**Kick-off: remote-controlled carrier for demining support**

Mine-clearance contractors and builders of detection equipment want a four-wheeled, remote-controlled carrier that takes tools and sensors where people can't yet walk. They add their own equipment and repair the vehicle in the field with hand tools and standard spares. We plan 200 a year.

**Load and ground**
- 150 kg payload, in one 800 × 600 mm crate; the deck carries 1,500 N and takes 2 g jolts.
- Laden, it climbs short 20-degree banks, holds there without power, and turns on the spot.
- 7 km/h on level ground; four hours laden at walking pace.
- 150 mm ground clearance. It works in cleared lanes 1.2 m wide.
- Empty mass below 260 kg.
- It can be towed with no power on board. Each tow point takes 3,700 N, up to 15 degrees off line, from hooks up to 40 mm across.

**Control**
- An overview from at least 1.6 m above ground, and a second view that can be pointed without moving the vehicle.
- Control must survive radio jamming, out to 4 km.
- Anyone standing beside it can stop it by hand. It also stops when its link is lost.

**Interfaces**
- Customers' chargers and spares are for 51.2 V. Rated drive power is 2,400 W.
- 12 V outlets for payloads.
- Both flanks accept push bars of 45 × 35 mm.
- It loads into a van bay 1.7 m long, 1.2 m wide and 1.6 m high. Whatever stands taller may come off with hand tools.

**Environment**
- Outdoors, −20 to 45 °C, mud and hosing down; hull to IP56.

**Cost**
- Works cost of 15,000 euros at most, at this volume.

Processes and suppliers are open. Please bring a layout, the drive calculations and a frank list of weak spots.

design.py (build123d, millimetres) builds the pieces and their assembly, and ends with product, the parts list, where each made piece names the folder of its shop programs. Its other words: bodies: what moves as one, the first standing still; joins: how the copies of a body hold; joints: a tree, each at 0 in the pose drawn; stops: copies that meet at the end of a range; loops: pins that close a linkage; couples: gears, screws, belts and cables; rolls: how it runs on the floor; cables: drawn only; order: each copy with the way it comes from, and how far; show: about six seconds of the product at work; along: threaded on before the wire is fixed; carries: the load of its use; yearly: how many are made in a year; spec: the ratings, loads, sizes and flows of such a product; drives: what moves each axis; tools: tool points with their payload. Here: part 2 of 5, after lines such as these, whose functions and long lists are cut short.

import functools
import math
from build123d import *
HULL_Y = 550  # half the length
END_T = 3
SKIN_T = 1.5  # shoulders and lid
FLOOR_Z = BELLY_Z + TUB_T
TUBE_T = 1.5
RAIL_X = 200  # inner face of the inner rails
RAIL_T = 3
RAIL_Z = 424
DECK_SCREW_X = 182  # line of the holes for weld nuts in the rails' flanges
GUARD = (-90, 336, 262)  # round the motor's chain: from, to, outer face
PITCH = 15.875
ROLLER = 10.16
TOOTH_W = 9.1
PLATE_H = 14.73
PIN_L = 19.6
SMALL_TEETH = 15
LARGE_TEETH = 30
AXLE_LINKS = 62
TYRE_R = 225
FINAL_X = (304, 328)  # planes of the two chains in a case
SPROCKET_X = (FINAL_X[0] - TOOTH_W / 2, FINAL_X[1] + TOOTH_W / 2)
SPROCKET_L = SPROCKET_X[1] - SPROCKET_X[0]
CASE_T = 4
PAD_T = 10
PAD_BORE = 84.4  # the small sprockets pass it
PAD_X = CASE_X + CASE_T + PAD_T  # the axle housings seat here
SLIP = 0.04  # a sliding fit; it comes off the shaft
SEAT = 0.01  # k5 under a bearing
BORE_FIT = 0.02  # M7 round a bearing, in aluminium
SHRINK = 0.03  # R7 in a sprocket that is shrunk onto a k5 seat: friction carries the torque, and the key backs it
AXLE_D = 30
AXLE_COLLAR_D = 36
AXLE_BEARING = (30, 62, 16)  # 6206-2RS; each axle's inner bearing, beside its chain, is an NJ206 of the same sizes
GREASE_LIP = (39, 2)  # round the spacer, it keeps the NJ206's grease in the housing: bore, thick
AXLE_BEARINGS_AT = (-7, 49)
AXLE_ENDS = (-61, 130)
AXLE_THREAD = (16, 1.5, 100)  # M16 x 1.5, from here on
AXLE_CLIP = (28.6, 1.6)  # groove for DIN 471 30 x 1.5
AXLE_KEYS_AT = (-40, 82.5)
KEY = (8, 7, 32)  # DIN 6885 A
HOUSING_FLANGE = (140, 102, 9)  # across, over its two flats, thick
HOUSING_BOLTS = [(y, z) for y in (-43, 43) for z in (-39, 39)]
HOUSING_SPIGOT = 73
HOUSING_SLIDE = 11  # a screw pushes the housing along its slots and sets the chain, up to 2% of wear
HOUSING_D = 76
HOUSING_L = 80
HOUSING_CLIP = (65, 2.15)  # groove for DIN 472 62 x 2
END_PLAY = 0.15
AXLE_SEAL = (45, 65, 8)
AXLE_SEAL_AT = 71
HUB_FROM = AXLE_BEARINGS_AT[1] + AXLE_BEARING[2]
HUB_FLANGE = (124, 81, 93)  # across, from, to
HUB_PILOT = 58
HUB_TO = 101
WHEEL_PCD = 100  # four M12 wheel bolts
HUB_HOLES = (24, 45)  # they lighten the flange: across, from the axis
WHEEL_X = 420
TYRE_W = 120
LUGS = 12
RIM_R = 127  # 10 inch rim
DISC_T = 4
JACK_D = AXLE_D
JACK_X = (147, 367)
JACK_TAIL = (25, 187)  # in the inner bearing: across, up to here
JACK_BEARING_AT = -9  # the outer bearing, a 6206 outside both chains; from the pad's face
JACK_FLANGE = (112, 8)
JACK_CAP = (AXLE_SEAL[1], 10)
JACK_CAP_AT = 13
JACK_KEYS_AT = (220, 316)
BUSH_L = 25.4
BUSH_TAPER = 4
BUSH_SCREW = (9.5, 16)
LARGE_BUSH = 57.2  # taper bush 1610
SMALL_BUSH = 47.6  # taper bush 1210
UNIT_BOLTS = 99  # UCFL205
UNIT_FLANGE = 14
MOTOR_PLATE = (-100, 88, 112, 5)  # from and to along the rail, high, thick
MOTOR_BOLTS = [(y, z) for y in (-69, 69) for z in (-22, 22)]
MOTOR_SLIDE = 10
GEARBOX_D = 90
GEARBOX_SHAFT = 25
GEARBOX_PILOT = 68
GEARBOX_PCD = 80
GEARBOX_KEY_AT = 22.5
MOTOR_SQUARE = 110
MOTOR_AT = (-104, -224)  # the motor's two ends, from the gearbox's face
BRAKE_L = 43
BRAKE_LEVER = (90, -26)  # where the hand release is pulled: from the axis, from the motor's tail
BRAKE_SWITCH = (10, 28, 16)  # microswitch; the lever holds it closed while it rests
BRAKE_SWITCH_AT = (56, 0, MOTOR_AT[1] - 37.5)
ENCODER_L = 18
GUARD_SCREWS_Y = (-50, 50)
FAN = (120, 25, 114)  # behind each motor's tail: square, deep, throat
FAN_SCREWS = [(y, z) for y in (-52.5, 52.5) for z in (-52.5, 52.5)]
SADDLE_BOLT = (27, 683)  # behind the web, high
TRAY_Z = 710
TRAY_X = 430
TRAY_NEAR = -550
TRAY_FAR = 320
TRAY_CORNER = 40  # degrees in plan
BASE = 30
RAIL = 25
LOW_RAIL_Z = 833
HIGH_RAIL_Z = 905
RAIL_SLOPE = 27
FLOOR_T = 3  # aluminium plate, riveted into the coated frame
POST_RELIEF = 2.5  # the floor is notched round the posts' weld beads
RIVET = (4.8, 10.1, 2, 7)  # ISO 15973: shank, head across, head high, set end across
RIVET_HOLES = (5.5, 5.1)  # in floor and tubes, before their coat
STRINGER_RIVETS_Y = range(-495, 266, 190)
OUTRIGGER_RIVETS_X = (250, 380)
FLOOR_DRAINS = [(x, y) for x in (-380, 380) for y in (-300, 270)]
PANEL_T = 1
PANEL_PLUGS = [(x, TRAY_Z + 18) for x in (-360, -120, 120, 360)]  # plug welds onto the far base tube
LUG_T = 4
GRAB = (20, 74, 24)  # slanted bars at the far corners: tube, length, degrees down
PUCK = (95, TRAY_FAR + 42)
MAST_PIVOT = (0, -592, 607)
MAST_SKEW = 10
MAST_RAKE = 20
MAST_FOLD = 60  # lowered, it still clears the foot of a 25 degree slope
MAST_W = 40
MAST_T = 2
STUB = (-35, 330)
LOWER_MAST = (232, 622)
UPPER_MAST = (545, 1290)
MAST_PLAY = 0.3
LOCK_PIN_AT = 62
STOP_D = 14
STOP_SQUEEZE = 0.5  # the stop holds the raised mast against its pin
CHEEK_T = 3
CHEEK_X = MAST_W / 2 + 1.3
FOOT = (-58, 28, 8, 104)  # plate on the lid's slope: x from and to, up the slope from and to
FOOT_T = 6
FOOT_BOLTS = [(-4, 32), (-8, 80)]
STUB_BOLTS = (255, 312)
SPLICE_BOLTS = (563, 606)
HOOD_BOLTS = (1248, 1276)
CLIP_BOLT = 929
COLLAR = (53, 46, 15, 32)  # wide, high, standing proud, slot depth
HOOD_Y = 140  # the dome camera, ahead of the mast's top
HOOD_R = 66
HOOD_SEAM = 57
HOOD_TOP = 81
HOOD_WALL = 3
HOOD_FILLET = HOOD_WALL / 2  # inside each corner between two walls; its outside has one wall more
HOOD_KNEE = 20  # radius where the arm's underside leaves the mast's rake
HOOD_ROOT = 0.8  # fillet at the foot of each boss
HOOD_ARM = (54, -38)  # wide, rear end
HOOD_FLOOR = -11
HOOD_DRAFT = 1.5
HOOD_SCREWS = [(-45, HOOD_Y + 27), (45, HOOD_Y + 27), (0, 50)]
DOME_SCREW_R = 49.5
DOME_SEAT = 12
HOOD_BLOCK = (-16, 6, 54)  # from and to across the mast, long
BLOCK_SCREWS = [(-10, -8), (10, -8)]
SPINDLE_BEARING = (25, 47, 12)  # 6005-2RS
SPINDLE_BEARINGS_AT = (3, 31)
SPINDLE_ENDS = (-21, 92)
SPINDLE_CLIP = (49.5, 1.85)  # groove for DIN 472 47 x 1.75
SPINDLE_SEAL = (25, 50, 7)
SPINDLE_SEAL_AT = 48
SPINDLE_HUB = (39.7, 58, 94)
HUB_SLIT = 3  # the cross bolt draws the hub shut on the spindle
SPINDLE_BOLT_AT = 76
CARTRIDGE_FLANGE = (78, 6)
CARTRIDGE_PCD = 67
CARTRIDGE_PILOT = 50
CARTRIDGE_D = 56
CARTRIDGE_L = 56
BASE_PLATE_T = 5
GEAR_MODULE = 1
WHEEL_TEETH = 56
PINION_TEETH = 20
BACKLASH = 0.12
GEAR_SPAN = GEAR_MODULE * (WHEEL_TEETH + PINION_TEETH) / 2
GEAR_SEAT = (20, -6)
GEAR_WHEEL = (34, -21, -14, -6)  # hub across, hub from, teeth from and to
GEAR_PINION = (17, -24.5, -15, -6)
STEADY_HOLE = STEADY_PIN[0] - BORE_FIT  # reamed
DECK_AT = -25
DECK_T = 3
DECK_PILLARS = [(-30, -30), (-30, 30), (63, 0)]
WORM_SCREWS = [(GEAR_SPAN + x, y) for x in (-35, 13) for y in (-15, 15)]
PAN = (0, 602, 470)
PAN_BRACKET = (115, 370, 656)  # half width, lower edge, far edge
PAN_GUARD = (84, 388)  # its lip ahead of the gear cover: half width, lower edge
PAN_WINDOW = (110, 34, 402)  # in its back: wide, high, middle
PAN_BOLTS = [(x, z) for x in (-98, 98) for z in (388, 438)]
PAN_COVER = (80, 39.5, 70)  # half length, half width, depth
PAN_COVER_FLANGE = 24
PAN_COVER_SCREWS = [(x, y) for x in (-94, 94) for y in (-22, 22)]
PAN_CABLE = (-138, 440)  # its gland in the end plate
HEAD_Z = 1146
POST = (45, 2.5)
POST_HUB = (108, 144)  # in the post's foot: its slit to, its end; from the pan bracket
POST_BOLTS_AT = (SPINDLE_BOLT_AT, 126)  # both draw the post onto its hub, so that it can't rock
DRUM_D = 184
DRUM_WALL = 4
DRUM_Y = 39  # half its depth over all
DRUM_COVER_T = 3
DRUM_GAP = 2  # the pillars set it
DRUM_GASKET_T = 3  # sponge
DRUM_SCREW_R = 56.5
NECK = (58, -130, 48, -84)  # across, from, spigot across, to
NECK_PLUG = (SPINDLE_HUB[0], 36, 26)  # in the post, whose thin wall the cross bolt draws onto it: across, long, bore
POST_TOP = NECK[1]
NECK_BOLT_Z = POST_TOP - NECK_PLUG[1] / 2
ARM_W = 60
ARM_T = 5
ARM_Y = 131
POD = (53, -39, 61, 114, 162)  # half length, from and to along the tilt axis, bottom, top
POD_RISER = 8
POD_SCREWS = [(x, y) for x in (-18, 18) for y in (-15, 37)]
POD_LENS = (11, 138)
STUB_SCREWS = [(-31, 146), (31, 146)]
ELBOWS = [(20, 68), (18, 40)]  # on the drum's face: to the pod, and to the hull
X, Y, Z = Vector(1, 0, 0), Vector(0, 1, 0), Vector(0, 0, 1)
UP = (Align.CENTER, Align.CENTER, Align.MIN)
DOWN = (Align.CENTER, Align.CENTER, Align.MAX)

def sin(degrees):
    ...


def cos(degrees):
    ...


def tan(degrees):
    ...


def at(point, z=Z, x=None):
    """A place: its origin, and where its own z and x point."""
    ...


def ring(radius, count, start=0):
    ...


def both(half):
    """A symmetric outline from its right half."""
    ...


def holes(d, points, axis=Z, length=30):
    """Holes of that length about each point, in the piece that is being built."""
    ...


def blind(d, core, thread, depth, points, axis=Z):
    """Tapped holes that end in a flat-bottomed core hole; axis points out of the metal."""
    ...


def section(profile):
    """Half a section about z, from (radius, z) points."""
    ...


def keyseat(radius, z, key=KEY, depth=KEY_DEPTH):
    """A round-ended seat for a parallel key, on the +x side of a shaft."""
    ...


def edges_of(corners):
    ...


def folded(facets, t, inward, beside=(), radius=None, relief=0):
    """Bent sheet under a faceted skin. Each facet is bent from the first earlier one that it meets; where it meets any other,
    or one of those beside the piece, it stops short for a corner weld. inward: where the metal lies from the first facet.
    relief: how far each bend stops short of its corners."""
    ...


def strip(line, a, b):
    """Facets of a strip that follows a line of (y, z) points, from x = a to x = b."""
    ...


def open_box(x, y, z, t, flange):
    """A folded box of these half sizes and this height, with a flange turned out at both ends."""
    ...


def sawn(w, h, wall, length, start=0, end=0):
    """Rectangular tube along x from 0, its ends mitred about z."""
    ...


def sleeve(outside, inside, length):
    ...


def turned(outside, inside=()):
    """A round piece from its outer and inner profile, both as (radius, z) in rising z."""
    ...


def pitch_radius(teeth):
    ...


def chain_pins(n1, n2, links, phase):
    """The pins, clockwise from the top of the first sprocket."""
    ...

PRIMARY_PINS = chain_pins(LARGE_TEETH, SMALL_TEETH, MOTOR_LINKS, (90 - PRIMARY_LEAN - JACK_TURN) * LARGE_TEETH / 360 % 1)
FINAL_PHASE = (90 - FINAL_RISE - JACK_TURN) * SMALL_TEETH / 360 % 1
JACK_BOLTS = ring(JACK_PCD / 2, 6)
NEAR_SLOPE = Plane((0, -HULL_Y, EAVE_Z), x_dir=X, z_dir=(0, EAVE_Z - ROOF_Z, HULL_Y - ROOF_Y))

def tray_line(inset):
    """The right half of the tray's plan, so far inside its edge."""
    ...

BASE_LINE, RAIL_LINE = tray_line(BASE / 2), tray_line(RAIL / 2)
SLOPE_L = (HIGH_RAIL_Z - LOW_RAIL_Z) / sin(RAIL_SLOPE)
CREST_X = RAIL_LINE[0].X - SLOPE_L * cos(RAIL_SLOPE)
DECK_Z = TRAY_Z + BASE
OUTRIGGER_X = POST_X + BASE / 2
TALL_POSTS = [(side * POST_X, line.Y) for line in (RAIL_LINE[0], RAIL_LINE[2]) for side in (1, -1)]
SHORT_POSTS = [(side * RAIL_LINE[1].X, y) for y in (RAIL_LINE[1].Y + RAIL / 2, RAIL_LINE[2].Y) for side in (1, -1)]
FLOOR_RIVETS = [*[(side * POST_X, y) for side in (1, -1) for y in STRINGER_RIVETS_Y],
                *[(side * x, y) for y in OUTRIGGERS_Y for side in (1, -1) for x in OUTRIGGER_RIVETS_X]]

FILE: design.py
def make_base_far():
    return sawn(BASE, BASE, TUBE_T, 2 * BASE_LINE[2].X, 45, -45)


def make_stringer():
    with BuildPart() as tube:
        add(sawn(BASE, BASE, TUBE_T, TRAY_FAR - TRAY_NEAR - BASE))
        holes(RIVET_HOLES[1], [(y - TRAY_NEAR, 0, BASE / 2) for y in STRINGER_RIVETS_Y], Z, 10)
    return tube.part


def make_outrigger():
    with BuildPart() as tube:
        add(sawn(BASE, BASE, TUBE_T, TRAY_X - BASE - OUTRIGGER_X))
        holes(RIVET_HOLES[1], [(x - OUTRIGGER_X, 0, BASE / 2) for x in OUTRIGGER_RIVETS_X], Z, 10)
    return tube.part


def make_crest_rail():
    return sawn(RAIL, RAIL, TUBE_T, 2 * CREST_X, -RAIL_SLOPE / 2, RAIL_SLOPE / 2)


def make_sloping_rail():
    return sawn(RAIL, RAIL, TUBE_T, SLOPE_L, -RAIL_SLOPE / 2, -RAIL_SLOPE)


def make_corner_rail():
    return sawn(RAIL, RAIL, TUBE_T, (RAIL_LINE[1] - RAIL_LINE[0]).length, TRAY_CORNER, TRAY_CORNER / 2 - 45)


def make_side_rail():
    return sawn(RAIL, RAIL, TUBE_T, (RAIL_LINE[2] - RAIL_LINE[1]).length, 45 - TRAY_CORNER / 2, -45)


def make_far_rail():
    return sawn(RAIL, RAIL, TUBE_T, RAIL_LINE[2].X - RAIL_LINE[0].X, 45, 0)


def make_tall_post():
    return sawn(RAIL, RAIL, TUBE_T, HIGH_RAIL_Z - RAIL - DECK_Z)


def make_short_post():
    return sawn(RAIL, RAIL, TUBE_T, LOW_RAIL_Z - RAIL - DECK_Z)


def make_grab_bar():
    return sawn(GRAB[0], GRAB[0], TUBE_T, GRAB[1], -GRAB[2], 0)


def make_tray_floor():
    with BuildPart() as floor:
        with BuildSketch():
            Polygon(*both([(p.X, p.Y) for p in tray_line(RAIL + 0.5)]), align=None)
            with Locations(*TALL_POSTS, *SHORT_POSTS):
                Rectangle(RAIL + 2 * POST_RELIEF, RAIL + 2 * POST_RELIEF, mode=Mode.SUBTRACT)
        extrude(amount=FLOOR_T)
        holes(8, FLOOR_DRAINS)
        holes(RIVET_HOLES[0], FLOOR_RIVETS)
    return floor.part


def make_floor_rivet():
    """A closed-end blind rivet as set, with its mandrel's stub in it; the head bears on z = 0."""
    d, head, crown, bulb = RIVET
    grip = FLOOR_T + TUBE_T
    with BuildPart() as rivet:
        add(turned([(d / 2, -grip - d), (bulb / 2, -grip - d / 2), (bulb / 2, -grip), (d / 2, -grip), (d / 2, 0), (head / 2, 0), (head / 2, crown)]))
        fillet(rivet.edges().sort_by(Axis.Z)[-1], 0.9 * crown)
    return rivet.part


def make_tray_panel():
    with BuildPart() as panel:
        with BuildSketch():
            Polygon(*both([(TRAY_X - 6, TRAY_Z + 8), (TRAY_X - 6, LOW_RAIL_Z - 8), (RAIL_LINE[0].X - 6, LOW_RAIL_Z - 8), (CREST_X, HIGH_RAIL_Z - 15)]), align=None)
        extrude(amount=PANEL_T)
        holes(6, PANEL_PLUGS)
    return panel.part


def make_tray_lug():
    with BuildPart() as lug:
        with BuildSketch():
            Circle(17)
            Rectangle(34, TRAY_Z - SADDLE_BOLT[1], align=(Align.CENTER, Align.MIN))
        extrude(amount=LUG_T)
        holes(11, [(0, 0)])
    return lug.part


def make_tray_wing():
    with BuildPart() as wing:
        with BuildSketch():
            Polygon((322, TRAY_Z), (385, TRAY_Z), (449, 671), (455, 617), (322, 682), align=None)
        extrude(amount=LUG_T)
    return wing.part


def make_puck_shelf():
    with BuildPart() as shelf:
        with BuildSketch():
            Circle(36)
            Rectangle(72, PUCK[1] - TRAY_FAR, align=(Align.CENTER, Align.MAX))
        extrude(amount=END_T)
        holes(16.2, [(0, 0)])
    return shelf.part


def make_satellite_aerial():
    with BuildPart() as aerial:
        Cylinder(35, 24, align=UP)
        fillet(aerial.edges().sort_by(Axis.Z)[-1], 19)
        Cylinder(8, 14, align=DOWN)  # M16 x 1.5
    return aerial.part


# ================================================================ mast
FOOT_FRAME = Pos(*MAST_PIVOT) * Rot(0, 0, MAST_SKEW)
MAST_FRAME = FOOT_FRAME * Rot(MAST_RAKE, 0, 0)
HOOD_FRAME = MAST_FRAME * Pos(0, 0, UPPER_MAST[1]) * Rot(-MAST_RAKE, 0, 0)
STOP_Y = (MAST_W + STOP_D) / 2 - STOP_SQUEEZE  # one stop, ahead of and above the pivot, ends the fold both ways
STOP_S = STOP_Y * tan(MAST_FOLD / 2)
LOWER_MAST_W = MAST_W + 2 * (MAST_T + MAST_PLAY)


def raked(y, s, fold=0):
    """A point of the mast, as the cheeks see it."""
    angle = MAST_RAKE + fold
    return y * cos(angle) - s * sin(angle), y * sin(angle) + s * cos(angle)


def make_foot_plate():
    with BuildPart() as plate:
        with BuildSketch():
            with Locations(((FOOT[0] + FOOT[1]) / 2, (FOOT[2] + FOOT[3]) / 2)):
                RectangleRounded(FOOT[1] - FOOT[0], FOOT[3] - FOOT[2], 6)
        extrude(amount=FOOT_T)
        holes(9, FOOT_BOLTS)
    return plate.part


def cheek(x):
    """A cheek whose right-hand face lies at x; its foot is cut to the sloping plate."""
    plate = NEAR_SLOPE.offset(FOOT_T)

    def foot(w):
        a, b = [plate.to_local_coords((FOOT_FRAME * Pos(x, v, w)).position).Z for v in (0, 1)]
        return a / (a - b), w

    with BuildPart() as piece:
        with BuildSketch() as flat:
            Polygon(foot(-34), foot(24), (-14, 76), (-38, 66), (-78, 14), (-70, -6), align=None)
            fillet([v for v in flat.vertices() if v.X < 0], 12)
        extrude(amount=CHEEK_T)
        holes(12.3, [(0, 0)])
        holes(8.4, [raked(STOP_Y, STOP_S)])
        holes(8.3, [raked(0, LOCK_PIN_AT, fold) for fold in (0, MAST_FOLD)])  # the pin locks it raised and lowered
    return piece.part


def make_left_cheek():
    return cheek(-CHEEK_X)


def make_right_cheek():
    return cheek(CHEEK_X + CHEEK_T)


BOSS_D = 20
BOSS = ([(BOSS_D / 2 - 0.5, 0), (BOSS_D / 2, 0.5), (BOSS_D / 2, MAST_W - 0.5), (BOSS_D / 2 - 0.5, MAST_W)], [(7, 0), (7, MAST_W)])
STUB_CABLE_AT = 120


def make_pivot_boss():
    return turned(*BOSS)


def make_mast_stub():
    """Along x from its lower end; the pivot runs along y, and +z faces the tray."""
    with BuildPart() as stub:
        add(sawn(MAST_W, MAST_W, MAST_T, STUB[1] - STUB[0]))
        holes(BOSS_D + 0.1, [(-STUB[0], 0, 0)], Y, 60)
        holes(8.2, [(LOCK_PIN_AT - STUB[0], 0, 0)], Y, 60)
        holes(6.6, [(s - STUB[0], 0, 0) for s in STUB_BOLTS], Y, 60)
        holes(12, [(STUB_CABLE_AT - STUB[0], 0, MAST_W / 2)], Z, 10)
    return stub.part


def mast_channel(width, ends, windows, bolts):
    """A channel, open toward the tray, with a row of triangular windows in each side."""
    back = -width / 2
    line = [(-width / 2, MAST_W / 2), (-width / 2, back), (width / 2, back), (width / 2, MAST_W / 2)]
    with BuildPart() as channel:
        add(folded([[(*p, ends[0]), (*q, ends[0]), (*q, ends[1]), (*p, ends[1])] for p, q in zip(line, line[1:])], MAST_T, X))
        with BuildSketch(Plane.YZ) as cut:
            for k, s in enumerate(windows):
                base, tip = (-10, 18) if k % 2 else (14, -14)
                Polygon((base, s - 50), (base, s + 50), (tip, s), align=None)
            fillet(cut.vertices(), 2.5)
            with Locations((2, sum(ends) / 2)):
                Rectangle(25, ends[1] - ends[0], mode=Mode.INTERSECT)
        extrude(amount=width, both=True, mode=Mode.SUBTRACT)
        holes(6.6, [(0, 0, s) for s in bolts], X, 60)
    return channel.part


def make_lower_mast():
    return mast_channel(LOWER_MAST_W, LOWER_MAST, range(380, 505, 62), (*STUB_BOLTS, *SPLICE_BOLTS))


def make_upper_mast():
    with BuildPart() as mast:
        add(mast_channel(MAST_W, UPPER_MAST, [*range(680, 870, 62), *range(992, 1190, 62)], (*SPLICE_BOLTS, *HOOD_BOLTS)))
        holes(6.6, [(-MAST_W / 2, 0, CLIP_BOLT)], X, 10)
    return mast.part


COLLAR_SLOT = LOWER_MAST_W + 2 * MAST_PLAY


def make_mast_collar():
    """A block round the mast's back. The slot opens toward +z and runs along y."""
    with BuildPart() as collar:
        Box(COLLAR[0], COLLAR[1], COLLAR[2] + COLLAR[3], align=DOWN)
        Box(COLLAR_SLOT, COLLAR[1], COLLAR[3], align=DOWN, mode=Mode.SUBTRACT)
        holes(6.6, [(0, 0, LOWER_MAST_W / 2 - COLLAR[3])], X, 60)
    return collar.part


RAKE = Rot(MAST_RAKE, 0, 0)  # the mast's top, as the hood sees it
DOME_SCREWS = ring(DOME_SCREW_R, 3, 90)
HOOD_CABLE_Y = 11.5


def hood_arm(inset, way):
    """The arm's plan at the seam, drawn up or down from there."""
    wide, rear = HOOD_ARM
    with BuildSketch(Plane.XY.offset(HOOD_SEAM), mode=Mode.PRIVATE) as plan:
        with Locations((0, (HOOD_Y - 30 + rear) / 2)):
            RectangleRounded(wide - 2 * inset, HOOD_Y - 30 - rear - 2 * inset, 9 - inset)
    return extrude(plan.sketch, amount=80, dir=Z * way, taper=HOOD_DRAFT, mode=Mode.PRIVATE)


def posts(points, z, radius, height):
    """Drafted bosses or core pins, of that radius at z; they widen over their height, which may point down."""
    return [Pos(x, y, z) * turned(sorted([(radius, 0), (radius + abs(height) * tan(0.6), height)], key=lambda p: p[1])) for x, y in points]


def border(faces):
    """The edges round a patch of faces."""
    edges = [edge for face in faces for edge in face.edges()]
    return [edge for edge in edges if edges.count(edge) == 1]


def inside_corners(piece):
    """The edges where two faces meet in a hollow corner."""
    normals = {}
    for face in piece.faces():
        for edge in face.edges():
            normals.setdefault(edge, []).append(face.normal_at(edge @ 0.5))
    return [edge for edge, (a, *others) in normals.items() for b in others if a.get_angle(b) > 10 and piece.is_inside(edge @ 0.5 + (a - b).normalized() * 0.1)]


def hood_skin(inset=0):
    """The bowl round the dome camera and its arm, so far under their surface."""
    under, flank, foot = inset / cos(MAST_RAKE), (HOOD_R - 1.5 - inset, 27), (46 - 0.4 * inset, HOOD_FLOOR + inset)
    corner = HOOD_FILLET + HOOD_WALL - inset
    with BuildPart(mode=Mode.PRIVATE) as skin:
        add(hood_arm(inset, -1))
        with BuildSketch(Plane.YZ) as side:
            Polygon((-40, HOOD_SEAM), (-40, under - 28 * tan(MAST_RAKE)), (-28, under - 28 * tan(MAST_RAKE)), (40, under + 40 * tan(MAST_RAKE)), (HOOD_Y, under + 40 * tan(MAST_RAKE)), (HOOD_Y, HOOD_SEAM), align=None)
            fillet(side.vertices().sort_by(Axis.X)[2:4], HOOD_KNEE)
        extrude(amount=HOOD_ARM[0], both=True, mode=Mode.INTERSECT)
        fillet(border(skin.faces().filter_by(lambda face: face.normal_at().Z < -0.5)), corner)
        with BuildSketch(Plane.XZ.offset(-HOOD_Y)) as bowl:
            with BuildLine():
                Polyline(foot, (0, foot[1]), (0, HOOD_SEAM), (HOOD_R - inset, HOOD_SEAM), flank)
                ThreePointArc(flank, (59 - 0.9 * inset, 6 + 0.44 * inset), foot)
            make_face()
            fillet(bowl.vertices().sort_by_distance(foot)[0], corner)
        revolve(axis=Axis((0, HOOD_Y, 0), Z))
        fillet(inside_corners(skin.part), HOOD_FILLET + inset)
    return skin.part


def hood_hollow():
    """The room inside, less the wells of the cap's screws and the camera's bosses."""
    bosses = [(x, HOOD_Y + y) for x, y in DOME_SCREWS]
    with BuildPart(mode=Mode.PRIVATE) as hollow:
        add(hood_skin(HOOD_WALL))
        add(posts(HOOD_SCREWS, HOOD_SEAM, 5.8, -80), mode=Mode.SUBTRACT)
        fillet(hollow.edges(Select.NEW).filter_by_position(Axis.Z, HOOD_FLOOR, HOOD_SEAM - HOOD_WALL), HOOD_ROOT)
        add(posts(bosses, DOME_SEAT, 3.4, -30), mode=Mode.SUBTRACT)
        fillet(hollow.edges(Select.NEW), HOOD_ROOT)
        add(posts(bosses, DOME_SEAT - 13, 1.3, 13))
    return hollow.part


def hood_body():
    """The solid hood, with the wells and holes that open downward."""
    with BuildPart(mode=Mode.PRIVATE) as body:
        add(hood_skin())
        add(posts(HOOD_SCREWS, HOOD_SEAM - HOOD_WALL, 3.8, -80), mode=Mode.SUBTRACT)
        holes(4, [(x, y, HOOD_SEAM) for x, y in HOOD_SCREWS], Z, 8)
        holes(85, [(0, HOOD_Y, HOOD_FLOOR)], Z, 2 * HOOD_WALL + 1)
        holes(6.6, [(RAKE * Pos(x, y, HOOD_WALL / 2)).position for x, y in BLOCK_SCREWS], Z, 10)
        holes(8, [(RAKE * Pos(0, HOOD_CABLE_Y, HOOD_WALL / 2)).position], Z, 10)
    return body.part


def make_camera_hood():
    with BuildPart() as hood:
        add(hood_body())
        add(hood_hollow(), mode=Mode.SUBTRACT)
    return hood.part


def cap_skin(inset=0):
    high = HOOD_TOP - HOOD_SEAM - inset
    with BuildPart(mode=Mode.PRIVATE) as skin:
        add(hood_arm(inset, 1))
        split(bisect_by=Plane.XY.offset(HOOD_TOP - inset), keep=Keep.BOTTOM)
        with Locations((0, HOOD_Y, HOOD_SEAM)):
            Cone(HOOD_R - inset, HOOD_R - inset - high * tan(HOOD_DRAFT), high, align=UP)
        fillet(inside_corners(skin.part), HOOD_FILLET + inset)
        fillet(skin.faces().sort_by(Axis.Z)[-1].edges(), 4 - inset)
    return skin.part


def cap_hollow():
    """The room inside, less the three bosses."""
    with BuildPart(mode=Mode.PRIVATE) as hollow:
        add(cap_skin(HOOD_WALL))
        add(posts(HOOD_SCREWS, HOOD_SEAM, 3.4, HOOD_TOP - HOOD_SEAM - 1), mode=Mode.SUBTRACT)
        fillet([edge for wire in hollow.faces().sort_by(Axis.Z)[-1].inner_wires() for edge in wire.edges()], HOOD_ROOT)
        add(posts(HOOD_SCREWS, HOOD_TOP - HOOD_WALL, 1.25, HOOD_SEAM + HOOD_WALL - HOOD_TOP))
    return hollow.part


def make_hood_cap():
    with BuildPart() as cap:
        add(cap_skin())
        add(cap_hollow(), mode=Mode.SUBTRACT)
    return cap.part


BLOCK_THREAD = (5, 4.2, 10, 14)  # M5: size, drill, depth of thread and of hole
BLOCK_TAPS = [(y, 0, x) for x, y in BLOCK_SCREWS]


def make_hood_block():
    """It fills the mast's top. z runs across the mast, and +y up it to its top at y = 0."""
    a, b, length = HOOD_BLOCK
    with BuildPart() as block:
        with Locations(((a + b) / 2, -length / 2)):
            Box(b - a, length, MAST_W - 2 * (MAST_T + MAST_PLAY))
        holes(6.6, [(0, s - UPPER_MAST[1]) for s in HOOD_BOLTS], Z, MAST_W)
        blind(*BLOCK_THREAD, BLOCK_TAPS, Y)
    return block.part


def make_dome_camera():
    with BuildPart() as camera:
        with Locations((0, 0, -12)):
            Sphere(42)
        with Locations((0, 0, DOME_SEAT)):
            Cylinder(36, 28, align=UP)
        with BuildSketch(Plane.XY.offset(DOME_SEAT)):
            Circle(43)
            with PolarLocations(DOME_SCREW_R - 5, 3, 90):
                SlotCenterToCenter(10, 10)
        extrude(amount=3)
        holes(4, [(x, y, DOME_SEAT) for x, y in DOME_SCREWS], Z, 10)
        with Locations(Pos(0, 0, -12) * Rot(-115, 0, 0) * Pos(0, 0, 42)):
            Cylinder(13, 8, mode=Mode.SUBTRACT)  # the lens looks ahead and down
    return camera.part


def make_mast_spacer():
    return sleeve(10, 7, MAST_W - 2 * MAST_T - MAST_PLAY)


def make_stop_sleeve():
    return sleeve(STOP_D, 8, 2 * CHEEK_X)


# ================================================================ axles and wheels
SPROCKET_AT = (SPROCKET_X[0] - PAD_X, SPROCKET_X[1] - PAD_X)
WHEEL_BOLTS = ring(WHEEL_PCD / 2, 4, 45)
KEYWAY_TOP = 3.3  # DIN 6885, beyond the bore


def bore(d, a, b, lead=0.5):
    """The profile of a plain bore with a lead-in at each end."""
    return [(d / 2 + lead, a), (d / 2, a + lead), (d / 2, b - lead), (d / 2 + lead, b)]


def groove(radius, d, a, b):
    return [(radius, a), (d / 2, a), (d / 2, b), (radius, b)]


def axle_profile():
    slip, seat, collar = (AXLE_D - SLIP) / 2, (AXLE_D + SEAT) / 2, AXLE_COLLAR_D / 2
    (inner, outer), width, (a, b), (thread, pitch, start) = AXLE_BEARINGS_AT, AXLE_BEARING[2], AXLE_ENDS, AXLE_THREAD
    return [(slip - 0.6, a), (slip, a + 0.6), *groove(slip, AXLE_CLIP[0], SPROCKET_AT[0] - AXLE_CLIP[1], SPROCKET_AT[0]), (seat, SPROCKET_AT[0] + 1), (seat, inner + width),
            (collar, inner + width), (collar, outer), (seat, outer), (seat, outer + width - 1), (slip, outer + width), (slip, start - 1), (slip - 1, start),
            (thread / 2 - 1.2, start), (thread / 2 - 1.2, start + 2 * pitch), (thread / 2, start + 2 * pitch), (thread / 2, b - 1), (thread / 2 - 1, b)]


def make_axle():
    with BuildPart() as axle:
        add(turned(axle_profile()))
        for z in AXLE_KEYS_AT:
            keyseat(AXLE_D / 2, z)
    return axle.part


def seal_seat(seat, d, a, b):
    """The step from a bearing's bore to the wider one of a seal, which stops on it."""
    r = (d - BORE_FIT) / 2
    return [(seat, a - 0.4), (seat + 0.4, a), (r, a), (r, b - 1), (r + 0.6, b)]


def housing_bore(start, shoulder, bearings_end, seal, end):
    """For 6206 bearings between a shoulder and a circlip."""
    seat, clip = (AXLE_BEARING[1] - BORE_FIT) / 2, bearings_end + END_PLAY
    return [(seat - 4, start), (seat - 4, shoulder), (seat, shoulder), *groove(seat, HOUSING_CLIP[0], clip, clip + HOUSING_CLIP[1]), *seal_seat(seat, AXLE_SEAL[1], seal, end)]


def housing_profile():
    spigot, flange, t, barrel = HOUSING_SPIGOT / 2, HOUSING_FLANGE[0] / 2, HOUSING_FLANGE[2], HOUSING_D / 2
    lip, lip_to = GREASE_LIP[0] / 2, GREASE_LIP[1] - PAD_T
    return ([(spigot - 1, -PAD_T), (spigot, 1 - PAD_T), (spigot, 0), (flange, 0), (flange, t), (barrel, t), (barrel, HOUSING_L - 1), (barrel - 1, HOUSING_L)],
            [(lip, -PAD_T), (lip, lip_to), *housing_bore(lip_to, AXLE_BEARINGS_AT[0], HUB_FROM, AXLE_SEAL_AT, HOUSING_L)])


HOUSING_SLOT = 10.5


def make_axle_housing():
    with BuildPart() as housing:
        add(turned(*housing_profile()))
        Box(2 * HOUSING_FLANGE[0], HOUSING_FLANGE[1], 3 * HOUSING_L, mode=Mode.INTERSECT)
        with BuildSketch():
            with Locations(*HOUSING_BOLTS):
                SlotCenterToCenter(HOUSING_SLIDE, HOUSING_SLOT)
        extrude(amount=HOUSING_FLANGE[2], mode=Mode.SUBTRACT)
    return housing.part


def hub_profile():
    (flange, a, b), nose, step, pilot = HUB_FLANGE, AXLE_SEAL[0] / 2, 19.8, HUB_PILOT / 2 - 0.1  # the step touches the inner ring only
    return [(step, HUB_FROM), (step, HUB_FROM + 1), (nose - 1.7, HUB_FROM + 1), (nose, HUB_FROM + 5), (nose, a), (flange / 2 - 1, a), (flange / 2, a + 1), (flange / 2, b - 1), (flange / 2 - 1, b),
            (pilot, b), (pilot, HUB_TO - 1), (pilot - 1, HUB_TO)], bore(AXLE_D, HUB_FROM, HUB_TO)


def keyway(d):
    Box(d / 2 + KEYWAY_TOP, KEY[0], 400, align=(Align.MIN, Align.CENTER, Align.CENTER), mode=Mode.SUBTRACT)


def make_wheel_hub():
    with BuildPart() as hub:
        add(turned(*hub_profile()))
        keyway(AXLE_D)
        holes(12, [(x, y, HUB_FLANGE[2]) for x, y in WHEEL_BOLTS])  # tapped M12
        holes(HUB_HOLES[0], [(x, y, HUB_FLANGE[2]) for x, y in ring(HUB_HOLES[1], 4)])
    return hub.part


def spacer_profile(outside, inside, length):
    return [(outside / 2, 0), (outside / 2, length)], bore(inside, 0, length)


AXLE_SPACER = (38, AXLE_D + 0.2, AXLE_BEARINGS_AT[0] - SPROCKET_AT[1])


def make_axle_spacer():
    return turned(*spacer_profile(*AXLE_SPACER))


RIM_HALF = 38  # 3.00 inch rim
RIM_FLANGE = 141


def make_rim():
    """About the middle of its tyre; +z is outward."""
    face = PAD_X + HUB_FLANGE[2] - WHEEL_X
    half = [(RIM_R - 14, 14), (RIM_R, 22), (RIM_R, RIM_HALF), (RIM_FLANGE, RIM_HALF), (RIM_FLANGE + 1, RIM_HALF + 5), (RIM_FLANGE - 2, RIM_HALF + 3), (RIM_R - 3, RIM_HALF + 3), (RIM_R - 3, 24), (RIM_R - 17, 16)]
    disc = [(RIM_R - 17, 8), (74, face + DISC_T), (HUB_PILOT / 2, face + DISC_T), (HUB_PILOT / 2, face), (72, face), (RIM_R - 17, 3)]
    with BuildPart() as rim:
        revolve(section([*half, *disc, *[(r, -z) for r, z in reversed(half)]]), axis=Axis.Z)
        holes(13, [(x, y, face) for x, y in WHEEL_BOLTS])
        holes(22, [(x, y, 20) for x, y in ring(90, 4)], Z, 40)
        with Locations(at((*ring(RIM_R - 9, 1, 45)[0], 21), (-1, -1, 2))):
            Cylinder(4, 26, align=UP)  # valve
    return rim.part


def carcass(wall, bead):
    half, crown = TYRE_W / 2, TYRE_R - 18
    with BuildSketch(Plane.XZ, mode=Mode.PRIVATE) as ply:
        with BuildLine():
            Polyline((RIM_FLANGE + 1, -bead), (RIM_R, -bead), (RIM_R, bead), (RIM_FLANGE + 1, bead))
            for side in (-1, 1):
                ThreePointArc((RIM_FLANGE + 1, side * bead), (172, side * (half - 3 - wall)), (crown - 8 - wall, side * (half - 16 - wall)))
            ThreePointArc((crown - 8 - wall, 16 + wall - half), (crown - wall, 0), (crown - 8 - wall, half - 16 - wall))
        make_face()
    return ply.sketch

def make_tyre():
    """Chevron lugs, staggered left and right."""
    half = TYRE_W / 2
    with BuildPart(mode=Mode.PRIVATE) as lug:
        add(turned([(TYRE_R, -half), (TYRE_R, half)], [(180, -half), (180, half - 10), (186, half)]), rotation=(0, 0, 180))
        with BuildSketch(Plane.YZ.offset(150)):
            Polygon((-40, -2), (-18, -11), (0, 18), (33, half + 2), (-7, half + 2), (-29, 26), align=None)
        extrude(amount=90, mode=Mode.INTERSECT)
        split(bisect_by=Plane((TYRE_R, 0, 30), z_dir=(-cos(17), 0, -sin(17))))  # the shoulder
    pair = (Rot(0, 0, 7) * lug.part, Rot(0, 0, 7 + 180 / LUGS) * mirror(lug.part, about=Plane.XY))
    with BuildPart() as tyre:
        revolve(carcass(0, RIM_HALF), axis=Axis.Z)
        add([Rot(0, 0, k * 360 / LUGS) * piece for k in range(LUGS) for piece in pair], clean=False)
        revolve(carcass(7, RIM_HALF - 12), axis=Axis.Z, clean=False, mode=Mode.SUBTRACT)
    return tyre.part


# ================================================================ chain drives
SMALL_HUB = 57
LARGE_HUB = 80
UNIT_RING = (1.7, 35.8)  # the insert's inner ring, from the flange's back
GRUB_AT = 31


def bush_cone(outside):
    """A taper bush with its two grub screws; its large end is flush with the teeth."""
    face = -TOOTH_W / 2
    with BuildPart(mode=Mode.PRIVATE) as cone:
        add(turned([(outside / 2, face), (outside / 2 - BUSH_L * tan(BUSH_TAPER), face + BUSH_L)]))
        with Locations(*[(x, y, face) for x, y in ring(outside / 2 - 1.6, 2, 90)]):
            Cylinder(BUSH_SCREW[0] / 2, BUSH_SCREW[1], align=UP)
    return cone.part


def taper_bush(outside, d):
    """Its screws draw it into the sprocket's cone, and it shuts on the shaft."""
    face = -TOOTH_W / 2
    with BuildPart() as bush:
        add(bush_cone(outside))
        add(turned(bore(d, face, face + BUSH_L)), mode=Mode.SUBTRACT)
        keyway(d)
        Box(outside, 2, 3 * BUSH_L, align=(Align.MAX, Align.CENTER, Align.CENTER), mode=Mode.SUBTRACT)
        with Locations(*[(x, y, face) for x, y in ring(outside / 2 - 1.6, 2, 90)]):
            add(hexagon(BUSH_SCREW[0] / 2, 5), mode=Mode.SUBTRACT)
    return bush.part


def make_large_bush():
    return taper_bush(LARGE_BUSH, JACK_D - SLIP / 2)


def make_motor_bush():
    return taper_bush(SMALL_BUSH, GEARBOX_SHAFT - SLIP / 2)


def sprocket(teeth, hub, length, rows=(0,), bush=None):
    """The first row of teeth lies about z = 0, with a gap and the keyway toward +x."""
    p, tips = pitch_radius(teeth), pitch_radius(teeth) + 3.4
    seat, flank, spread = 0.505 * ROLLER, 0.12 * ROLLER * (teeth + 2), 70 - 45 / teeth
    end, centre = Vector(p - seat * cos(spread), seat * sin(spread)), Vector(p - (seat + flank) * cos(spread), (seat + flank) * sin(spread))
    on, tip = [centre + (end - centre).rotate(Axis.Z, math.degrees(reach / flank)) for reach in (4, 8)]
    back = length - TOOTH_W / 2
    with BuildPart() as wheel:
        add(turned([(hub / 2, -TOOTH_W / 2), (hub / 2, back)]))
        for z in rows:
            add(turned([(tips - 8, z - TOOTH_W / 2), (tips, z - 2.5), (tips, z + 2.5), (tips - 8, z + TOOTH_W / 2)]))
        with BuildSketch(mode=Mode.PRIVATE) as gap:
            with BuildLine():
                ThreePointArc(end, (p - seat, 0), (end.X, -end.Y))
                ThreePointArc(end, on, tip)
                ThreePointArc((end.X, -end.Y), (on.X, -on.Y), (tip.X, -tip.Y))
                Polyline(tip, (tips + 4, 0), (tip.X, -tip.Y))
            make_face()
        with BuildSketch(Plane.XY.offset(-TOOTH_W / 2)):
            with PolarLocations(0, teeth):
                add(gap.sketch)
        extrude(amount=length, mode=Mode.SUBTRACT)
        if bush:
            add(bush_cone(bush), mode=Mode.SUBTRACT)
        else:
            add(turned(bore(AXLE_D - SHRINK, -TOOTH_W / 2, back)), mode=Mode.SUBTRACT)
            keyway(AXLE_D)
    return wheel.part


def make_axle_sprocket():
    return sprocket(SMALL_TEETH, SMALL_HUB, SPROCKET_L)


def make_double_sprocket():
    return sprocket(SMALL_TEETH, SMALL_HUB, SPROCKET_L, (0, FINAL_X[1] - FINAL_X[0]))


def make_large_sprocket():
    return sprocket(LARGE_TEETH, LARGE_HUB, BUSH_L, bush=LARGE_BUSH)


def make_motor_sprocket():
    return sprocket(SMALL_TEETH, SMALL_HUB, BUSH_L, bush=SMALL_BUSH)


def chain(pins):
    links = edges_of(pins)
    with BuildPart() as loop:
        for first, z, t in ((0, 4.8, 1.8), (1, 6.7, 1.6)):  # inner and outer plates
            with BuildSketch(Plane.XY.offset(z), Plane.XY.offset(-z - t)):
                with Locations(*[at((a + b) / 2, Z, b - a) for a, b in links[first::2]]):
                    SlotCenterToCenter(PITCH, PLATE_H)
            extrude(amount=t)
        with Locations(*pins):
            Cylinder(ROLLER / 2, 2 * 4.8)
            Cylinder(2.54, PIN_L)
    return loop.part


def make_axle_chain():
    return chain(chain_pins(SMALL_TEETH, SMALL_TEETH, AXLE_LINKS, FINAL_PHASE))


def make_motor_chain():
    return chain(PRIMARY_PINS)


JACK_SEATS = [SPROCKET_X, (PAD_X + JACK_BEARING_AT, PAD_X + JACK_BEARING_AT + AXLE_BEARING[2])]  # of the double sprocket and the outer bearing


def jackshaft_profile():
    (a, b), ((c, d), (e, f)), step = JACK_X, JACK_SEATS, JACK_TAIL[1]
    tail, body, seat, collar = (JACK_TAIL[0] - SLIP / 2) / 2, (JACK_D - SLIP / 2) / 2, (JACK_D + SEAT) / 2, AXLE_COLLAR_D / 2
    return [(tail - 1, a), (tail, a + 1), (tail, step), (body, step + 4), (body, c - 1), (seat, c), (seat, d), (collar, d), (collar, e), (seat, e), (seat, f - 1),
            *groove(body, AXLE_CLIP[0], f, f + AXLE_CLIP[1]), (body, b - 0.6), (body - 0.6, b)]


def make_jackshaft():
    with BuildPart() as shaft:
        add(turned(jackshaft_profile()))
        for z in JACK_KEYS_AT:
            keyseat(JACK_D / 2, z)
    return shaft.part


def jack_housing_profile():
    start, end, t = -PAD_T - CASE_T, JACK_CAP_AT + JACK_CAP[1], JACK_FLANGE[1]
    pilot, flange, barrel = PAD_BORE / 2 - 0.2, JACK_FLANGE[0] / 2, HOUSING_D / 2
    return ([(pilot - 1, start), (pilot, start + 1), (pilot, 0), (flange, 0), (flange, t), (barrel, t), (barrel, end - 1), (barrel - 1, end)],
            housing_bore(start, JACK_BEARING_AT, JACK_BEARING_AT + AXLE_BEARING[2], JACK_CAP_AT, end))


def make_jackshaft_housing():
    with BuildPart() as housing:
        add(turned(*jack_housing_profile()))
        holes(9, JACK_BOLTS)
    return housing.part


def make_jackshaft_cap():
    r, high = JACK_CAP[0] / 2, JACK_CAP[1]
    with BuildPart() as cap:
        revolve(section([(r - 2.5, 0), (r - 0.6, 0), (r, 1), (r, high - 0.6), (r - 0.6, high), (0, high), (0, high - 2), (r - 2.5, high - 2)]), axis=Axis.Z)
    return cap.part


def make_unit_housing():
    with BuildPart() as housing:
        with BuildSketch():
            Circle(34)
            with Locations((-UNIT_BOLTS / 2, 0), (UNIT_BOLTS / 2, 0)):
                Circle(15.5)
            make_hull()
        extrude(amount=UNIT_FLANGE)
        with Locations((0, 0, UNIT_FLANGE)):
            Cone(32, 31, 13, align=UP)
        with Locations((0, 30, 21)):
            Cylinder(3.5, 20, rotation=(90, 0, 0))  # grease nipple
        with Locations((0, 0, 16)):
            Sphere(26.05, mode=Mode.SUBTRACT)
        Cylinder(29, 19, mode=Mode.SUBTRACT)
        holes(16, [(side * UNIT_BOLTS / 2, 0) for side in (-1, 1)])
    return housing.part


def make_unit_outer_ring():
    with BuildPart() as race:
        with Locations((0, 0, 16)):
            Sphere(26)
            Cylinder(30, 17, mode=Mode.INTERSECT)
            Cylinder(16.9, 17, mode=Mode.SUBTRACT)
    return race.part


def make_unit_inner_ring():
    with BuildPart() as race:
        add(turned([(16.85, z) for z in UNIT_RING], bore(JACK_TAIL[0], *UNIT_RING)))
        holes(6, [(JACK_TAIL[0] / 2, 0, GRUB_AT)], X, 12)
    return race.part


GEARBOX_SCREWS = ring(GEARBOX_PCD / 2, 4, 45)


def make_motor_plate():
    """Its slots let the jack screw tighten the chain. It lies from z = 0 up, with its flange down."""
    a, b, high, t = MOTOR_PLATE
    line = [(b, t), (a, t), (a, t - 38)]
    with BuildPart() as plate:
        add(folded([[(p[0], -high / 2, p[1]), (p[0], high / 2, p[1]), (q[0], high / 2, q[1]), (q[0], -high / 2, q[1])] for p, q in zip(line, line[1:])], t, -Z))
        with BuildSketch():
            Circle(GEARBOX_PILOT / 2 + 0.15)
            with Locations(*MOTOR_BOLTS):
                SlotCenterToCenter(MOTOR_SLIDE, 11)
        extrude(amount=t, mode=Mode.SUBTRACT)
        holes(6.6, GEARBOX_SCREWS)
    return plate.part


def make_chain_guard():
    """From the rail's flange out over the motor's chain, and down to the belly at both ends."""
    (a, b, outer), top, inner = GUARD, RAIL_Z + SKIN_T, RAIL_X + RAIL_T + 1
    lid = [(x, y, top) for x, y in ((170, a), (outer, a), (outer, b), (inner, b), (inner, -a), (170, -a))]
    legs = [[(inner, y, top), (outer, y, top), (outer, y, FLOOR_Z + 4), (inner, y, FLOOR_Z + 4)] for y in (a, b)]
    with BuildPart() as guard:
        add(folded([lid, *legs, [(outer, a, top), (outer, b, top), (outer, b, top - 22), (outer, a, top - 22)]], SKIN_T, -Z))
        holes(6.6, [(DECK_SCREW_X, y, top) for y in GUARD_SCREWS_Y])
    return guard.part


# ---------------------------------------------------------------- gearmotor; lengths run from the gearbox's face toward its output
MOTOR_MIDDLE = sum(MOTOR_AT) / 2
ROTOR_SHAFT = 14
MOTOR_END = MOTOR_AT[1] - BRAKE_L - ENCODER_L


def motor_flange(a, b):
    with BuildSketch(Plane.XY.offset(a), mode=Mode.PRIVATE) as flange:
        Rectangle(MOTOR_SQUARE, MOTOR_SQUARE)
        chamfer(flange.vertices(), 14)
    extrude(flange.sketch, amount=b - a)


def make_gearbox_case():
    with BuildPart() as case:
        add(turned([(GEARBOX_D / 2, MOTOR_AT[0]), (GEARBOX_D / 2, 0), (GEARBOX_PILOT / 2, 0), (GEARBOX_PILOT / 2, 3), (GEARBOX_PILOT / 2 - 1, 4)]))
        motor_flange(MOTOR_AT[0], MOTOR_AT[0] + 16)
        add(turned([(ROTOR_SHAFT / 2 + 0.1, MOTOR_AT[0]), (ROTOR_SHAFT / 2 + 0.1, -90), (36, -90), (36, -28), (15.05, -28), (15.05, 4)]), mode=Mode.SUBTRACT)
        holes(6, GEARBOX_SCREWS, Z, 28)
    return case.part


def make_gearbox_output():
    """The planet carriers and their shaft."""
    r = (GEARBOX_SHAFT - SLIP / 2) / 2
    with BuildPart() as output:
        add(turned([(35, -89.8), (35, -28.2), (15, -28.2), (15, 5), (r, 5), (r, 39), (r - 1, 40)]))
        holes(ROTOR_SHAFT + 1, [(0, 0, -90)], Z, 64)
        keyseat(GEARBOX_SHAFT / 2, GEARBOX_KEY_AT)
    return output.part


def make_motor_housing():
    with BuildPart() as housing:
        motor_flange(MOTOR_AT[1], MOTOR_AT[0])
        with Locations((0, MOTOR_SQUARE / 2, MOTOR_MIDDLE)):
            Box(44, 32, 50)  # terminal box
        with Locations((0, 0, MOTOR_MIDDLE)):
            Cylinder(50, MOTOR_AT[0] - MOTOR_AT[1] - 20, mode=Mode.SUBTRACT)
            Cylinder(ROTOR_SHAFT / 2 + 0.05, 200, mode=Mode.SUBTRACT)
    return housing.part


def make_motor_stator():
    return turned([(r, MOTOR_MIDDLE + z) for r, z in ((44, -48), (46, -38), (50, -38), (50, 38), (46, 38), (44, 48))], [(30, MOTOR_MIDDLE - 48), (30, MOTOR_MIDDLE + 48)])


def make_motor_rotor():
    r, (a, b) = ROTOR_SHAFT / 2, (MOTOR_MIDDLE - 49.8, MOTOR_MIDDLE + 49.8)
    return turned([(r, MOTOR_END + 6), (r, a), (12, a), (12, a + 12), (29.4, a + 12), (29.4, b - 12), (12, b - 12), (12, b), (r, b), (r, -60)])


def make_motor_brake():
    a, b = MOTOR_AT[1] - BRAKE_L, MOTOR_AT[1]
    with BuildPart() as brake:
        add(turned([(49.5, a), (51.5, a + 2), *groove(51.5, 96, b - 14, b - 8), (51.5, b)], [(ROTOR_SHAFT / 2 + 0.1, a), (ROTOR_SHAFT / 2 + 0.1, b)]))
        with Locations(at((45, 0, b + BRAKE_LEVER[1]), X)):
            add(turned([(4, 0), (4, 30), (7, 33), (7, 50), (5, 52)]))  # hand release
        with Locations(BRAKE_SWITCH_AT):
            Box(*BRAKE_SWITCH)
    return brake.part


def make_motor_encoder():
    with BuildPart() as encoder:
        add(turned([(27, MOTOR_END), (30, MOTOR_END + 3), (30, MOTOR_END + ENCODER_L)]))
        holes(ROTOR_SHAFT + 1, [(0, 0, MOTOR_END + ENCODER_L)], Z, 28)
    return encoder.part


def make_fan():
    """It blows along the motor, and stirs the hull's air against the steel. Its wheel is drawn standing, in one with the frame"""
    square, deep, throat = FAN
    with BuildPart() as fan:
        with BuildSketch():
            RectangleRounded(square, square, 7)
            Circle(throat / 2, mode=Mode.SUBTRACT)
        extrude(amount=deep)
        Cylinder(21, deep, align=UP)
        with BuildSketch(Plane.XY, Plane.XY.offset(deep - 2)):  # a finger guard on each face
            for r in (49, 40, 31):
                Circle(r)
                Circle(r - 2, mode=Mode.SUBTRACT)
            Rectangle(throat + 2, 5)
            Rectangle(5, throat + 2)
        extrude(amount=2)
        with PolarLocations(0, 7), Locations(Pos(37, 0, deep / 2) * Rot(35, 0, 0)):
            Box(36, 19, 1.5)
        holes(4.4, FAN_SCREWS, Z, 3 * deep)
    return fan.part


# ================================================================ pan and tilt units
CARTRIDGE_SCREWS = ring(CARTRIDGE_PCD / 2, 4, 45)
SPINDLE_FLAT = (9, -12)  # from the axis, up to here
WHEEL_SCREW_AT = (GEAR_WHEEL[1] + GEAR_WHEEL[2]) / 2
PINION_SCREW_AT = -20
WORM_SHAFT = 8
WORM_AT = DECK_AT - DECK_T
DRUM_SCREWS = ring(DRUM_SCREW_R, 3, 90)
DRUM_L = 2 * DRUM_Y - BASE_PLATE_T - DRUM_COVER_T - DRUM_GAP


def cartridge_profile():
    pilot, flange, barrel, seat = CARTRIDGE_PILOT / 2 - 0.1, CARTRIDGE_FLANGE[0] / 2, CARTRIDGE_D / 2, (SPINDLE_BEARING[1] - BORE_FIT) / 2
    clip = SPINDLE_BEARINGS_AT[1] + SPINDLE_BEARING[2] + END_PLAY
    outside = [(pilot - 0.6, -BASE_PLATE_T), (pilot, 0.6 - BASE_PLATE_T), (pilot, 0), (flange, 0), (flange, CARTRIDGE_FLANGE[1]), (barrel, CARTRIDGE_FLANGE[1]), (barrel, CARTRIDGE_L - 0.6), (barrel - 0.6, CARTRIDGE_L)]
    return outside, [(seat - 3, -BASE_PLATE_T), (seat - 3, SPINDLE_BEARINGS_AT[0]), (seat, SPINDLE_BEARINGS_AT[0]), *groove(seat, SPINDLE_CLIP[0], clip, clip + SPINDLE_CLIP[1]), *seal_seat(seat, SPINDLE_SEAL[1], SPINDLE_SEAL_AT, CARTRIDGE_L)]


def make_spindle_housing():
    with BuildPart() as housing:
        add(turned(*cartridge_profile()))
        holes(5.5, CARTRIDGE_SCREWS)
    return housing.part


def spindle_profile():
    (inner, outer), (d, _, width), (a, b) = SPINDLE_BEARINGS_AT, SPINDLE_BEARING, SPINDLE_ENDS
    gear, slip, seat = (GEAR_SEAT[0] - SLIP) / 2, (d - SLIP) / 2, (d + SEAT) / 2
    return [(gear - 0.6, a), (gear, a + 0.6), (gear, GEAR_SEAT[1]), (slip - 0.5, GEAR_SEAT[1]), (slip, GEAR_SEAT[1] + 0.5), (slip, inner), (seat, inner + 1), (seat, inner + width), (15, inner + width),
            (15, outer), (seat, outer), (seat, outer + width - 1), (slip, outer + width), (slip, b - 3), (slip - 1.2, b)]


def make_spindle():
    with BuildPart() as spindle:
        add(turned(spindle_profile()))
        with Locations((SPINDLE_FLAT[0], 0, SPINDLE_FLAT[1])):
            Box(4, 20, 20, align=(Align.MIN, Align.CENTER, Align.MAX), mode=Mode.SUBTRACT)
        holes(6.1, [(0, 0, SPINDLE_BOLT_AT)], X)
    return spindle.part


def spindle_hub_profile(end=SPINDLE_HUB[2]):
    d, start, _ = SPINDLE_HUB
    return [(d / 2, start), (d / 2, end - 0.6), (d / 2 - 0.6, end)], bore(SPINDLE_BEARING[0], start, end)


def make_spindle_hub():
    with BuildPart() as hub:
        add(turned(*spindle_hub_profile()))
        holes(6.1, [(0, 0, SPINDLE_BOLT_AT)], X, 50)
        Box(HUB_SLIT, SPINDLE_HUB[0], 3 * SPINDLE_HUB[2], align=(Align.CENTER, Align.MIN, Align.CENTER), mode=Mode.SUBTRACT)
    return hub.part


def gear_profile(teeth, sizes, d):
    hub, a, b, c = sizes
    tips = GEAR_MODULE * (teeth + 2) / 2
    return [(hub / 2, a), (hub / 2, b), (tips, b), (tips, c)], bore(d, a, c)


def gear(teeth, sizes, d, screw_at):
    """Involute teeth of 20 degrees, one of them toward +x."""
    pitch = GEAR_MODULE * teeth / 2
    base, root, tips = pitch * cos(20), pitch - 1.25 * GEAR_MODULE, pitch + GEAR_MODULE + 0.1

    def flank(r, side):
        pressure = math.acos(min(base / r, 1))
        half = (math.pi * GEAR_MODULE / 2 - BACKLASH) / (2 * pitch) + tan(20) - math.radians(20) - math.tan(pressure) + pressure
        return Vector(r, 0).rotate(Axis.Z, side * (180 / teeth - math.degrees(half)))

    start = max(base, root)
    with BuildPart() as wheel:
        add(turned(*gear_profile(teeth, sizes, d)))
        with BuildSketch(mode=Mode.PRIVATE) as gap:
            with BuildLine():
                for side in (-1, 1):
                    ThreePointArc(*[flank(r, side) for r in (start, pitch, tips)])
                    if start > root:
                        Line(flank(root, side), flank(start, side))
                Line(flank(root, -1), flank(root, 1))
                Polyline(flank(tips, -1), (tips + 1, 0), flank(tips, 1))
            make_face()
        with BuildSketch(Plane.XY.offset(sizes[2])):
            with PolarLocations(0, teeth, 180 / teeth):
                add(gap.sketch)
        extrude(amount=sizes[3] - sizes[2], mode=Mode.SUBTRACT)
        holes(4, [(sizes[0] / 2, 0, screw_at)], X, sizes[0])  # tapped M4
    return wheel.part


def make_gear_wheel():
    return gear(WHEEL_TEETH, GEAR_WHEEL, GEAR_SEAT[0], WHEEL_SCREW_AT)


def make_pinion():
    return gear(PINION_TEETH, GEAR_PINION, WORM_SHAFT, PINION_SCREW_AT)


def make_motor_deck():
    """The play of its screws lets the motor centre on the steady pin."""
    with BuildPart() as deck:
        with BuildSketch() as flat:
            Polygon((-36, -36), (-24, -36), (56, -20), (70, -5), (70, 5), (56, 20), (-24, 36), (-36, 36), align=None)
            fillet(flat.vertices(), 4)
        extrude(amount=DECK_T)
        holes(4.5, [*DECK_PILLARS, *WORM_SCREWS])
        holes(14, [(GEAR_SPAN, 0)])
    return deck.part


def make_worm_gearbox():
    with BuildPart() as gearbox:
        with BuildSketch():
            with Locations((-11, 0)):
                RectangleRounded(58, 40, 3)
        extrude(amount=-33)
        Cylinder(6.5, 1, align=UP)
        holes(WORM_SHAFT + 0.1, [(0, 0)], Z, 66)
        holes(4, [(x - GEAR_SPAN, y) for x, y in WORM_SCREWS], Z, 12)
    return gearbox.part


def make_worm_motor():
    with BuildPart() as motor:
        with Locations(at((-40, 0, -16.5), -X)):
            Cylinder(15.75, 52, align=UP)
            Cylinder(6, 54.4, align=UP)
    return motor.part


def make_worm_encoder():
    return turned([(12, -41), (13, -40), (13, -33)])


def make_worm_shaft():
    with BuildPart() as shaft:
        r = (WORM_SHAFT - SLIP / 2) / 2
        add(turned([(r, -32.8), (r, 14.6), (r - 0.4, 15)]))
        with Locations((3, 0, 3)):
            Box(2, 8, 12, align=(Align.MIN, Align.CENTER, Align.MIN), mode=Mode.SUBTRACT)
    return shaft.part


def unit_holes(place):
    """What a pan or tilt unit needs of the plate that carries it."""
    for d, points in ((CARTRIDGE_PILOT, [(0, 0)]), (STEADY_HOLE, [(GEAR_SPAN, 0)]), (5, CARTRIDGE_SCREWS), (4, DECK_PILLARS)):  # the small ones are tapped M5 and M4
        holes(d, [(place * Pos(*p)).position for p in points], Z, 2 * BASE_PLATE_T + 2)


def make_pan_bracket():
    half, low, far = PAN_BRACKET
    guard = strip([(far, PAN[2]), (far, PAN_GUARD[1])], -PAN_GUARD[0], PAN_GUARD[0])
    with BuildPart() as bracket:
        add(folded([*strip([(far, PAN[2]), (HULL_Y, PAN[2]), (HULL_Y, low)], -half, half), *guard], BASE_PLATE_T, -Z, radius=1.5 * BASE_PLATE_T))
        with BuildSketch(Plane.XZ.offset(-HULL_Y)):
            with Locations((0, PAN_WINDOW[2])):
                RectangleRounded(*PAN_WINDOW[:2], 15)
        extrude(amount=-BASE_PLATE_T, mode=Mode.SUBTRACT)
        unit_holes(Pos(*PAN))
        holes(4, [(x, PAN[1] + y, PAN[2]) for x, y in PAN_COVER_SCREWS], Z, 12)  # tapped M4
        holes(9, [(x, HULL_Y, z) for x, z in PAN_BOLTS], Y)
    return bracket.part


def make_pan_cover():
    """It hangs under z = 0."""
    length, width, depth = PAN_COVER
    with BuildPart() as cover:
        with Locations((0, 0, -depth - SKIN_T)):
            add(open_box(length, width, depth, SKIN_T, PAN_COVER_FLANGE))
        holes(4.5, PAN_COVER_SCREWS)
        holes(12, [(-length, 0, PAN_CABLE[1] - PAN[2] + BASE_PLATE_T)], X, 8)
    return cover.part


# ================================================================ head
POST_L = HEAD_Z + POST_TOP - PAN[2] - SPINDLE_HUB[1]
POST_HOLES = (*[z - SPINDLE_HUB[1] for z in POST_BOLTS_AT], POST_L - POST_TOP + NECK_BOLT_Z)
NECK_FOOT = POST_TOP - NECK_PLUG[1]
NECK_PROFILE = ([(NECK_PLUG[0] / 2 - 1, NECK_FOOT), (NECK_PLUG[0] / 2, NECK_FOOT + 1), (NECK_PLUG[0] / 2, POST_TOP), (NECK[0] / 2 - 1, POST_TOP), (NECK[0] / 2, POST_TOP + 1), (NECK[0] / 2, -DRUM_D / 2),
                 (NECK[2] / 2 - 0.1, -DRUM_D / 2), (NECK[2] / 2 - 0.1, NECK[3] - 1), (NECK[2] / 2 - 1.1, NECK[3])], bore(NECK_PLUG[2], NECK_FOOT, NECK[3]))
ELBOW_OUT = (20, 0, 12)
POD_THREAD = (4, 3.3, 9, 12)  # M4: size, drill, depth of thread and of hole
STUB_CABLE_Z = STUB_SCREWS[0][1] - 12
CAMERA_SCREWS = [(POD_LENS[0] + side * 16, POD_LENS[1]) for side in (-1, 1)]


def make_post_hub():
    """Its slit end closes on the spindle; its whole end bears the upper bolt."""
    with BuildPart() as hub:
        add(turned(*spindle_hub_profile(POST_HUB[1])))
        holes(6.1, [(0, 0, z) for z in POST_BOLTS_AT], X, 50)
        with BuildSketch(Plane.XZ):
            with Locations((0, SPINDLE_HUB[1])):
                SlotOverall(2 * (POST_HUB[0] - SPINDLE_HUB[1]), HUB_SLIT, rotation=90)
        extrude(amount=-SPINDLE_HUB[0], mode=Mode.SUBTRACT)
    return hub.part


def make_post():
    with BuildPart() as post:
        add(sleeve(POST[0], POST[0] - 2 * POST[1], POST_L))
        holes(6.6, [(0, 0, z) for z in POST_HOLES], X, 60)
    return post.part


def make_neck():
    with BuildPart() as neck:
        add(turned(*NECK_PROFILE))
        holes(6.6, [(0, 0, NECK_BOLT_Z)], X, 70)
    return neck.part


DRUM_NECK_AT = DRUM_Y - BASE_PLATE_T


def make_drum():
    with BuildPart() as drum:
        add(sleeve(DRUM_D, DRUM_D - 2 * DRUM_WALL, DRUM_L))
        holes(NECK[2], [(0, -DRUM_D / 2, DRUM_NECK_AT)], Y)
    return drum.part


def make_drum_back():
    with BuildPart() as back:
        Cylinder(DRUM_D / 2 - 1, BASE_PLATE_T, align=DOWN)
        unit_holes(Pos())
        holes(5, DRUM_SCREWS)  # tapped M5
    return back.part


def make_drum_gasket():
    return sleeve(DRUM_D, DRUM_D - 4 * DRUM_WALL, DRUM_GASKET_T)


def make_drum_cover():
    with BuildPart() as cover:
        Cylinder(DRUM_D / 2, DRUM_COVER_T, align=UP)
        holes(5.5, [(x, -y) for x, y in DRUM_SCREWS])
        holes(12.2, ELBOWS)
    return cover.part


def make_elbow_plug():
    """A panel socket with its right-angle plug. Its thread points down, its cable leaves along +x."""
    with BuildPart() as elbow:
        add(turned([(6, -9), (6, 0), (9, 0), (9, 17), (6, 21)]))
        with Locations(at((0, 0, ELBOW_OUT[2]), X)):
            Cylinder(6.5, ELBOW_OUT[0] - 8, align=UP)
        with Locations(at((ELBOW_OUT[0] - 9, 0, ELBOW_OUT[2]), X)):
            add(hexagon(14, 9))
    return elbow.part


def make_tilt_arm():
    top = POD[3] - POD_RISER
    with BuildPart() as arm:
        add(folded(strip([(ARM_Y + ARM_T, -ARM_W / 2), (ARM_Y + ARM_T, top), (POD[1] + 9, top)], -ARM_W / 2, ARM_W / 2), ARM_T, -Y, radius=1.5 * ARM_T))
        with BuildSketch(Plane.XZ.offset(-ARM_Y - ARM_T)):
            Rectangle(ARM_W, ARM_W / 2, align=(Align.CENTER, Align.MAX))
            Circle(ARM_W / 2, mode=Mode.SUBTRACT)
            Circle(SPINDLE_HUB[0] / 2 + 0.15)
        extrude(amount=ARM_T, mode=Mode.SUBTRACT)
        holes(4.5, [(x, y, top) for x, y in POD_SCREWS])
    return arm.part
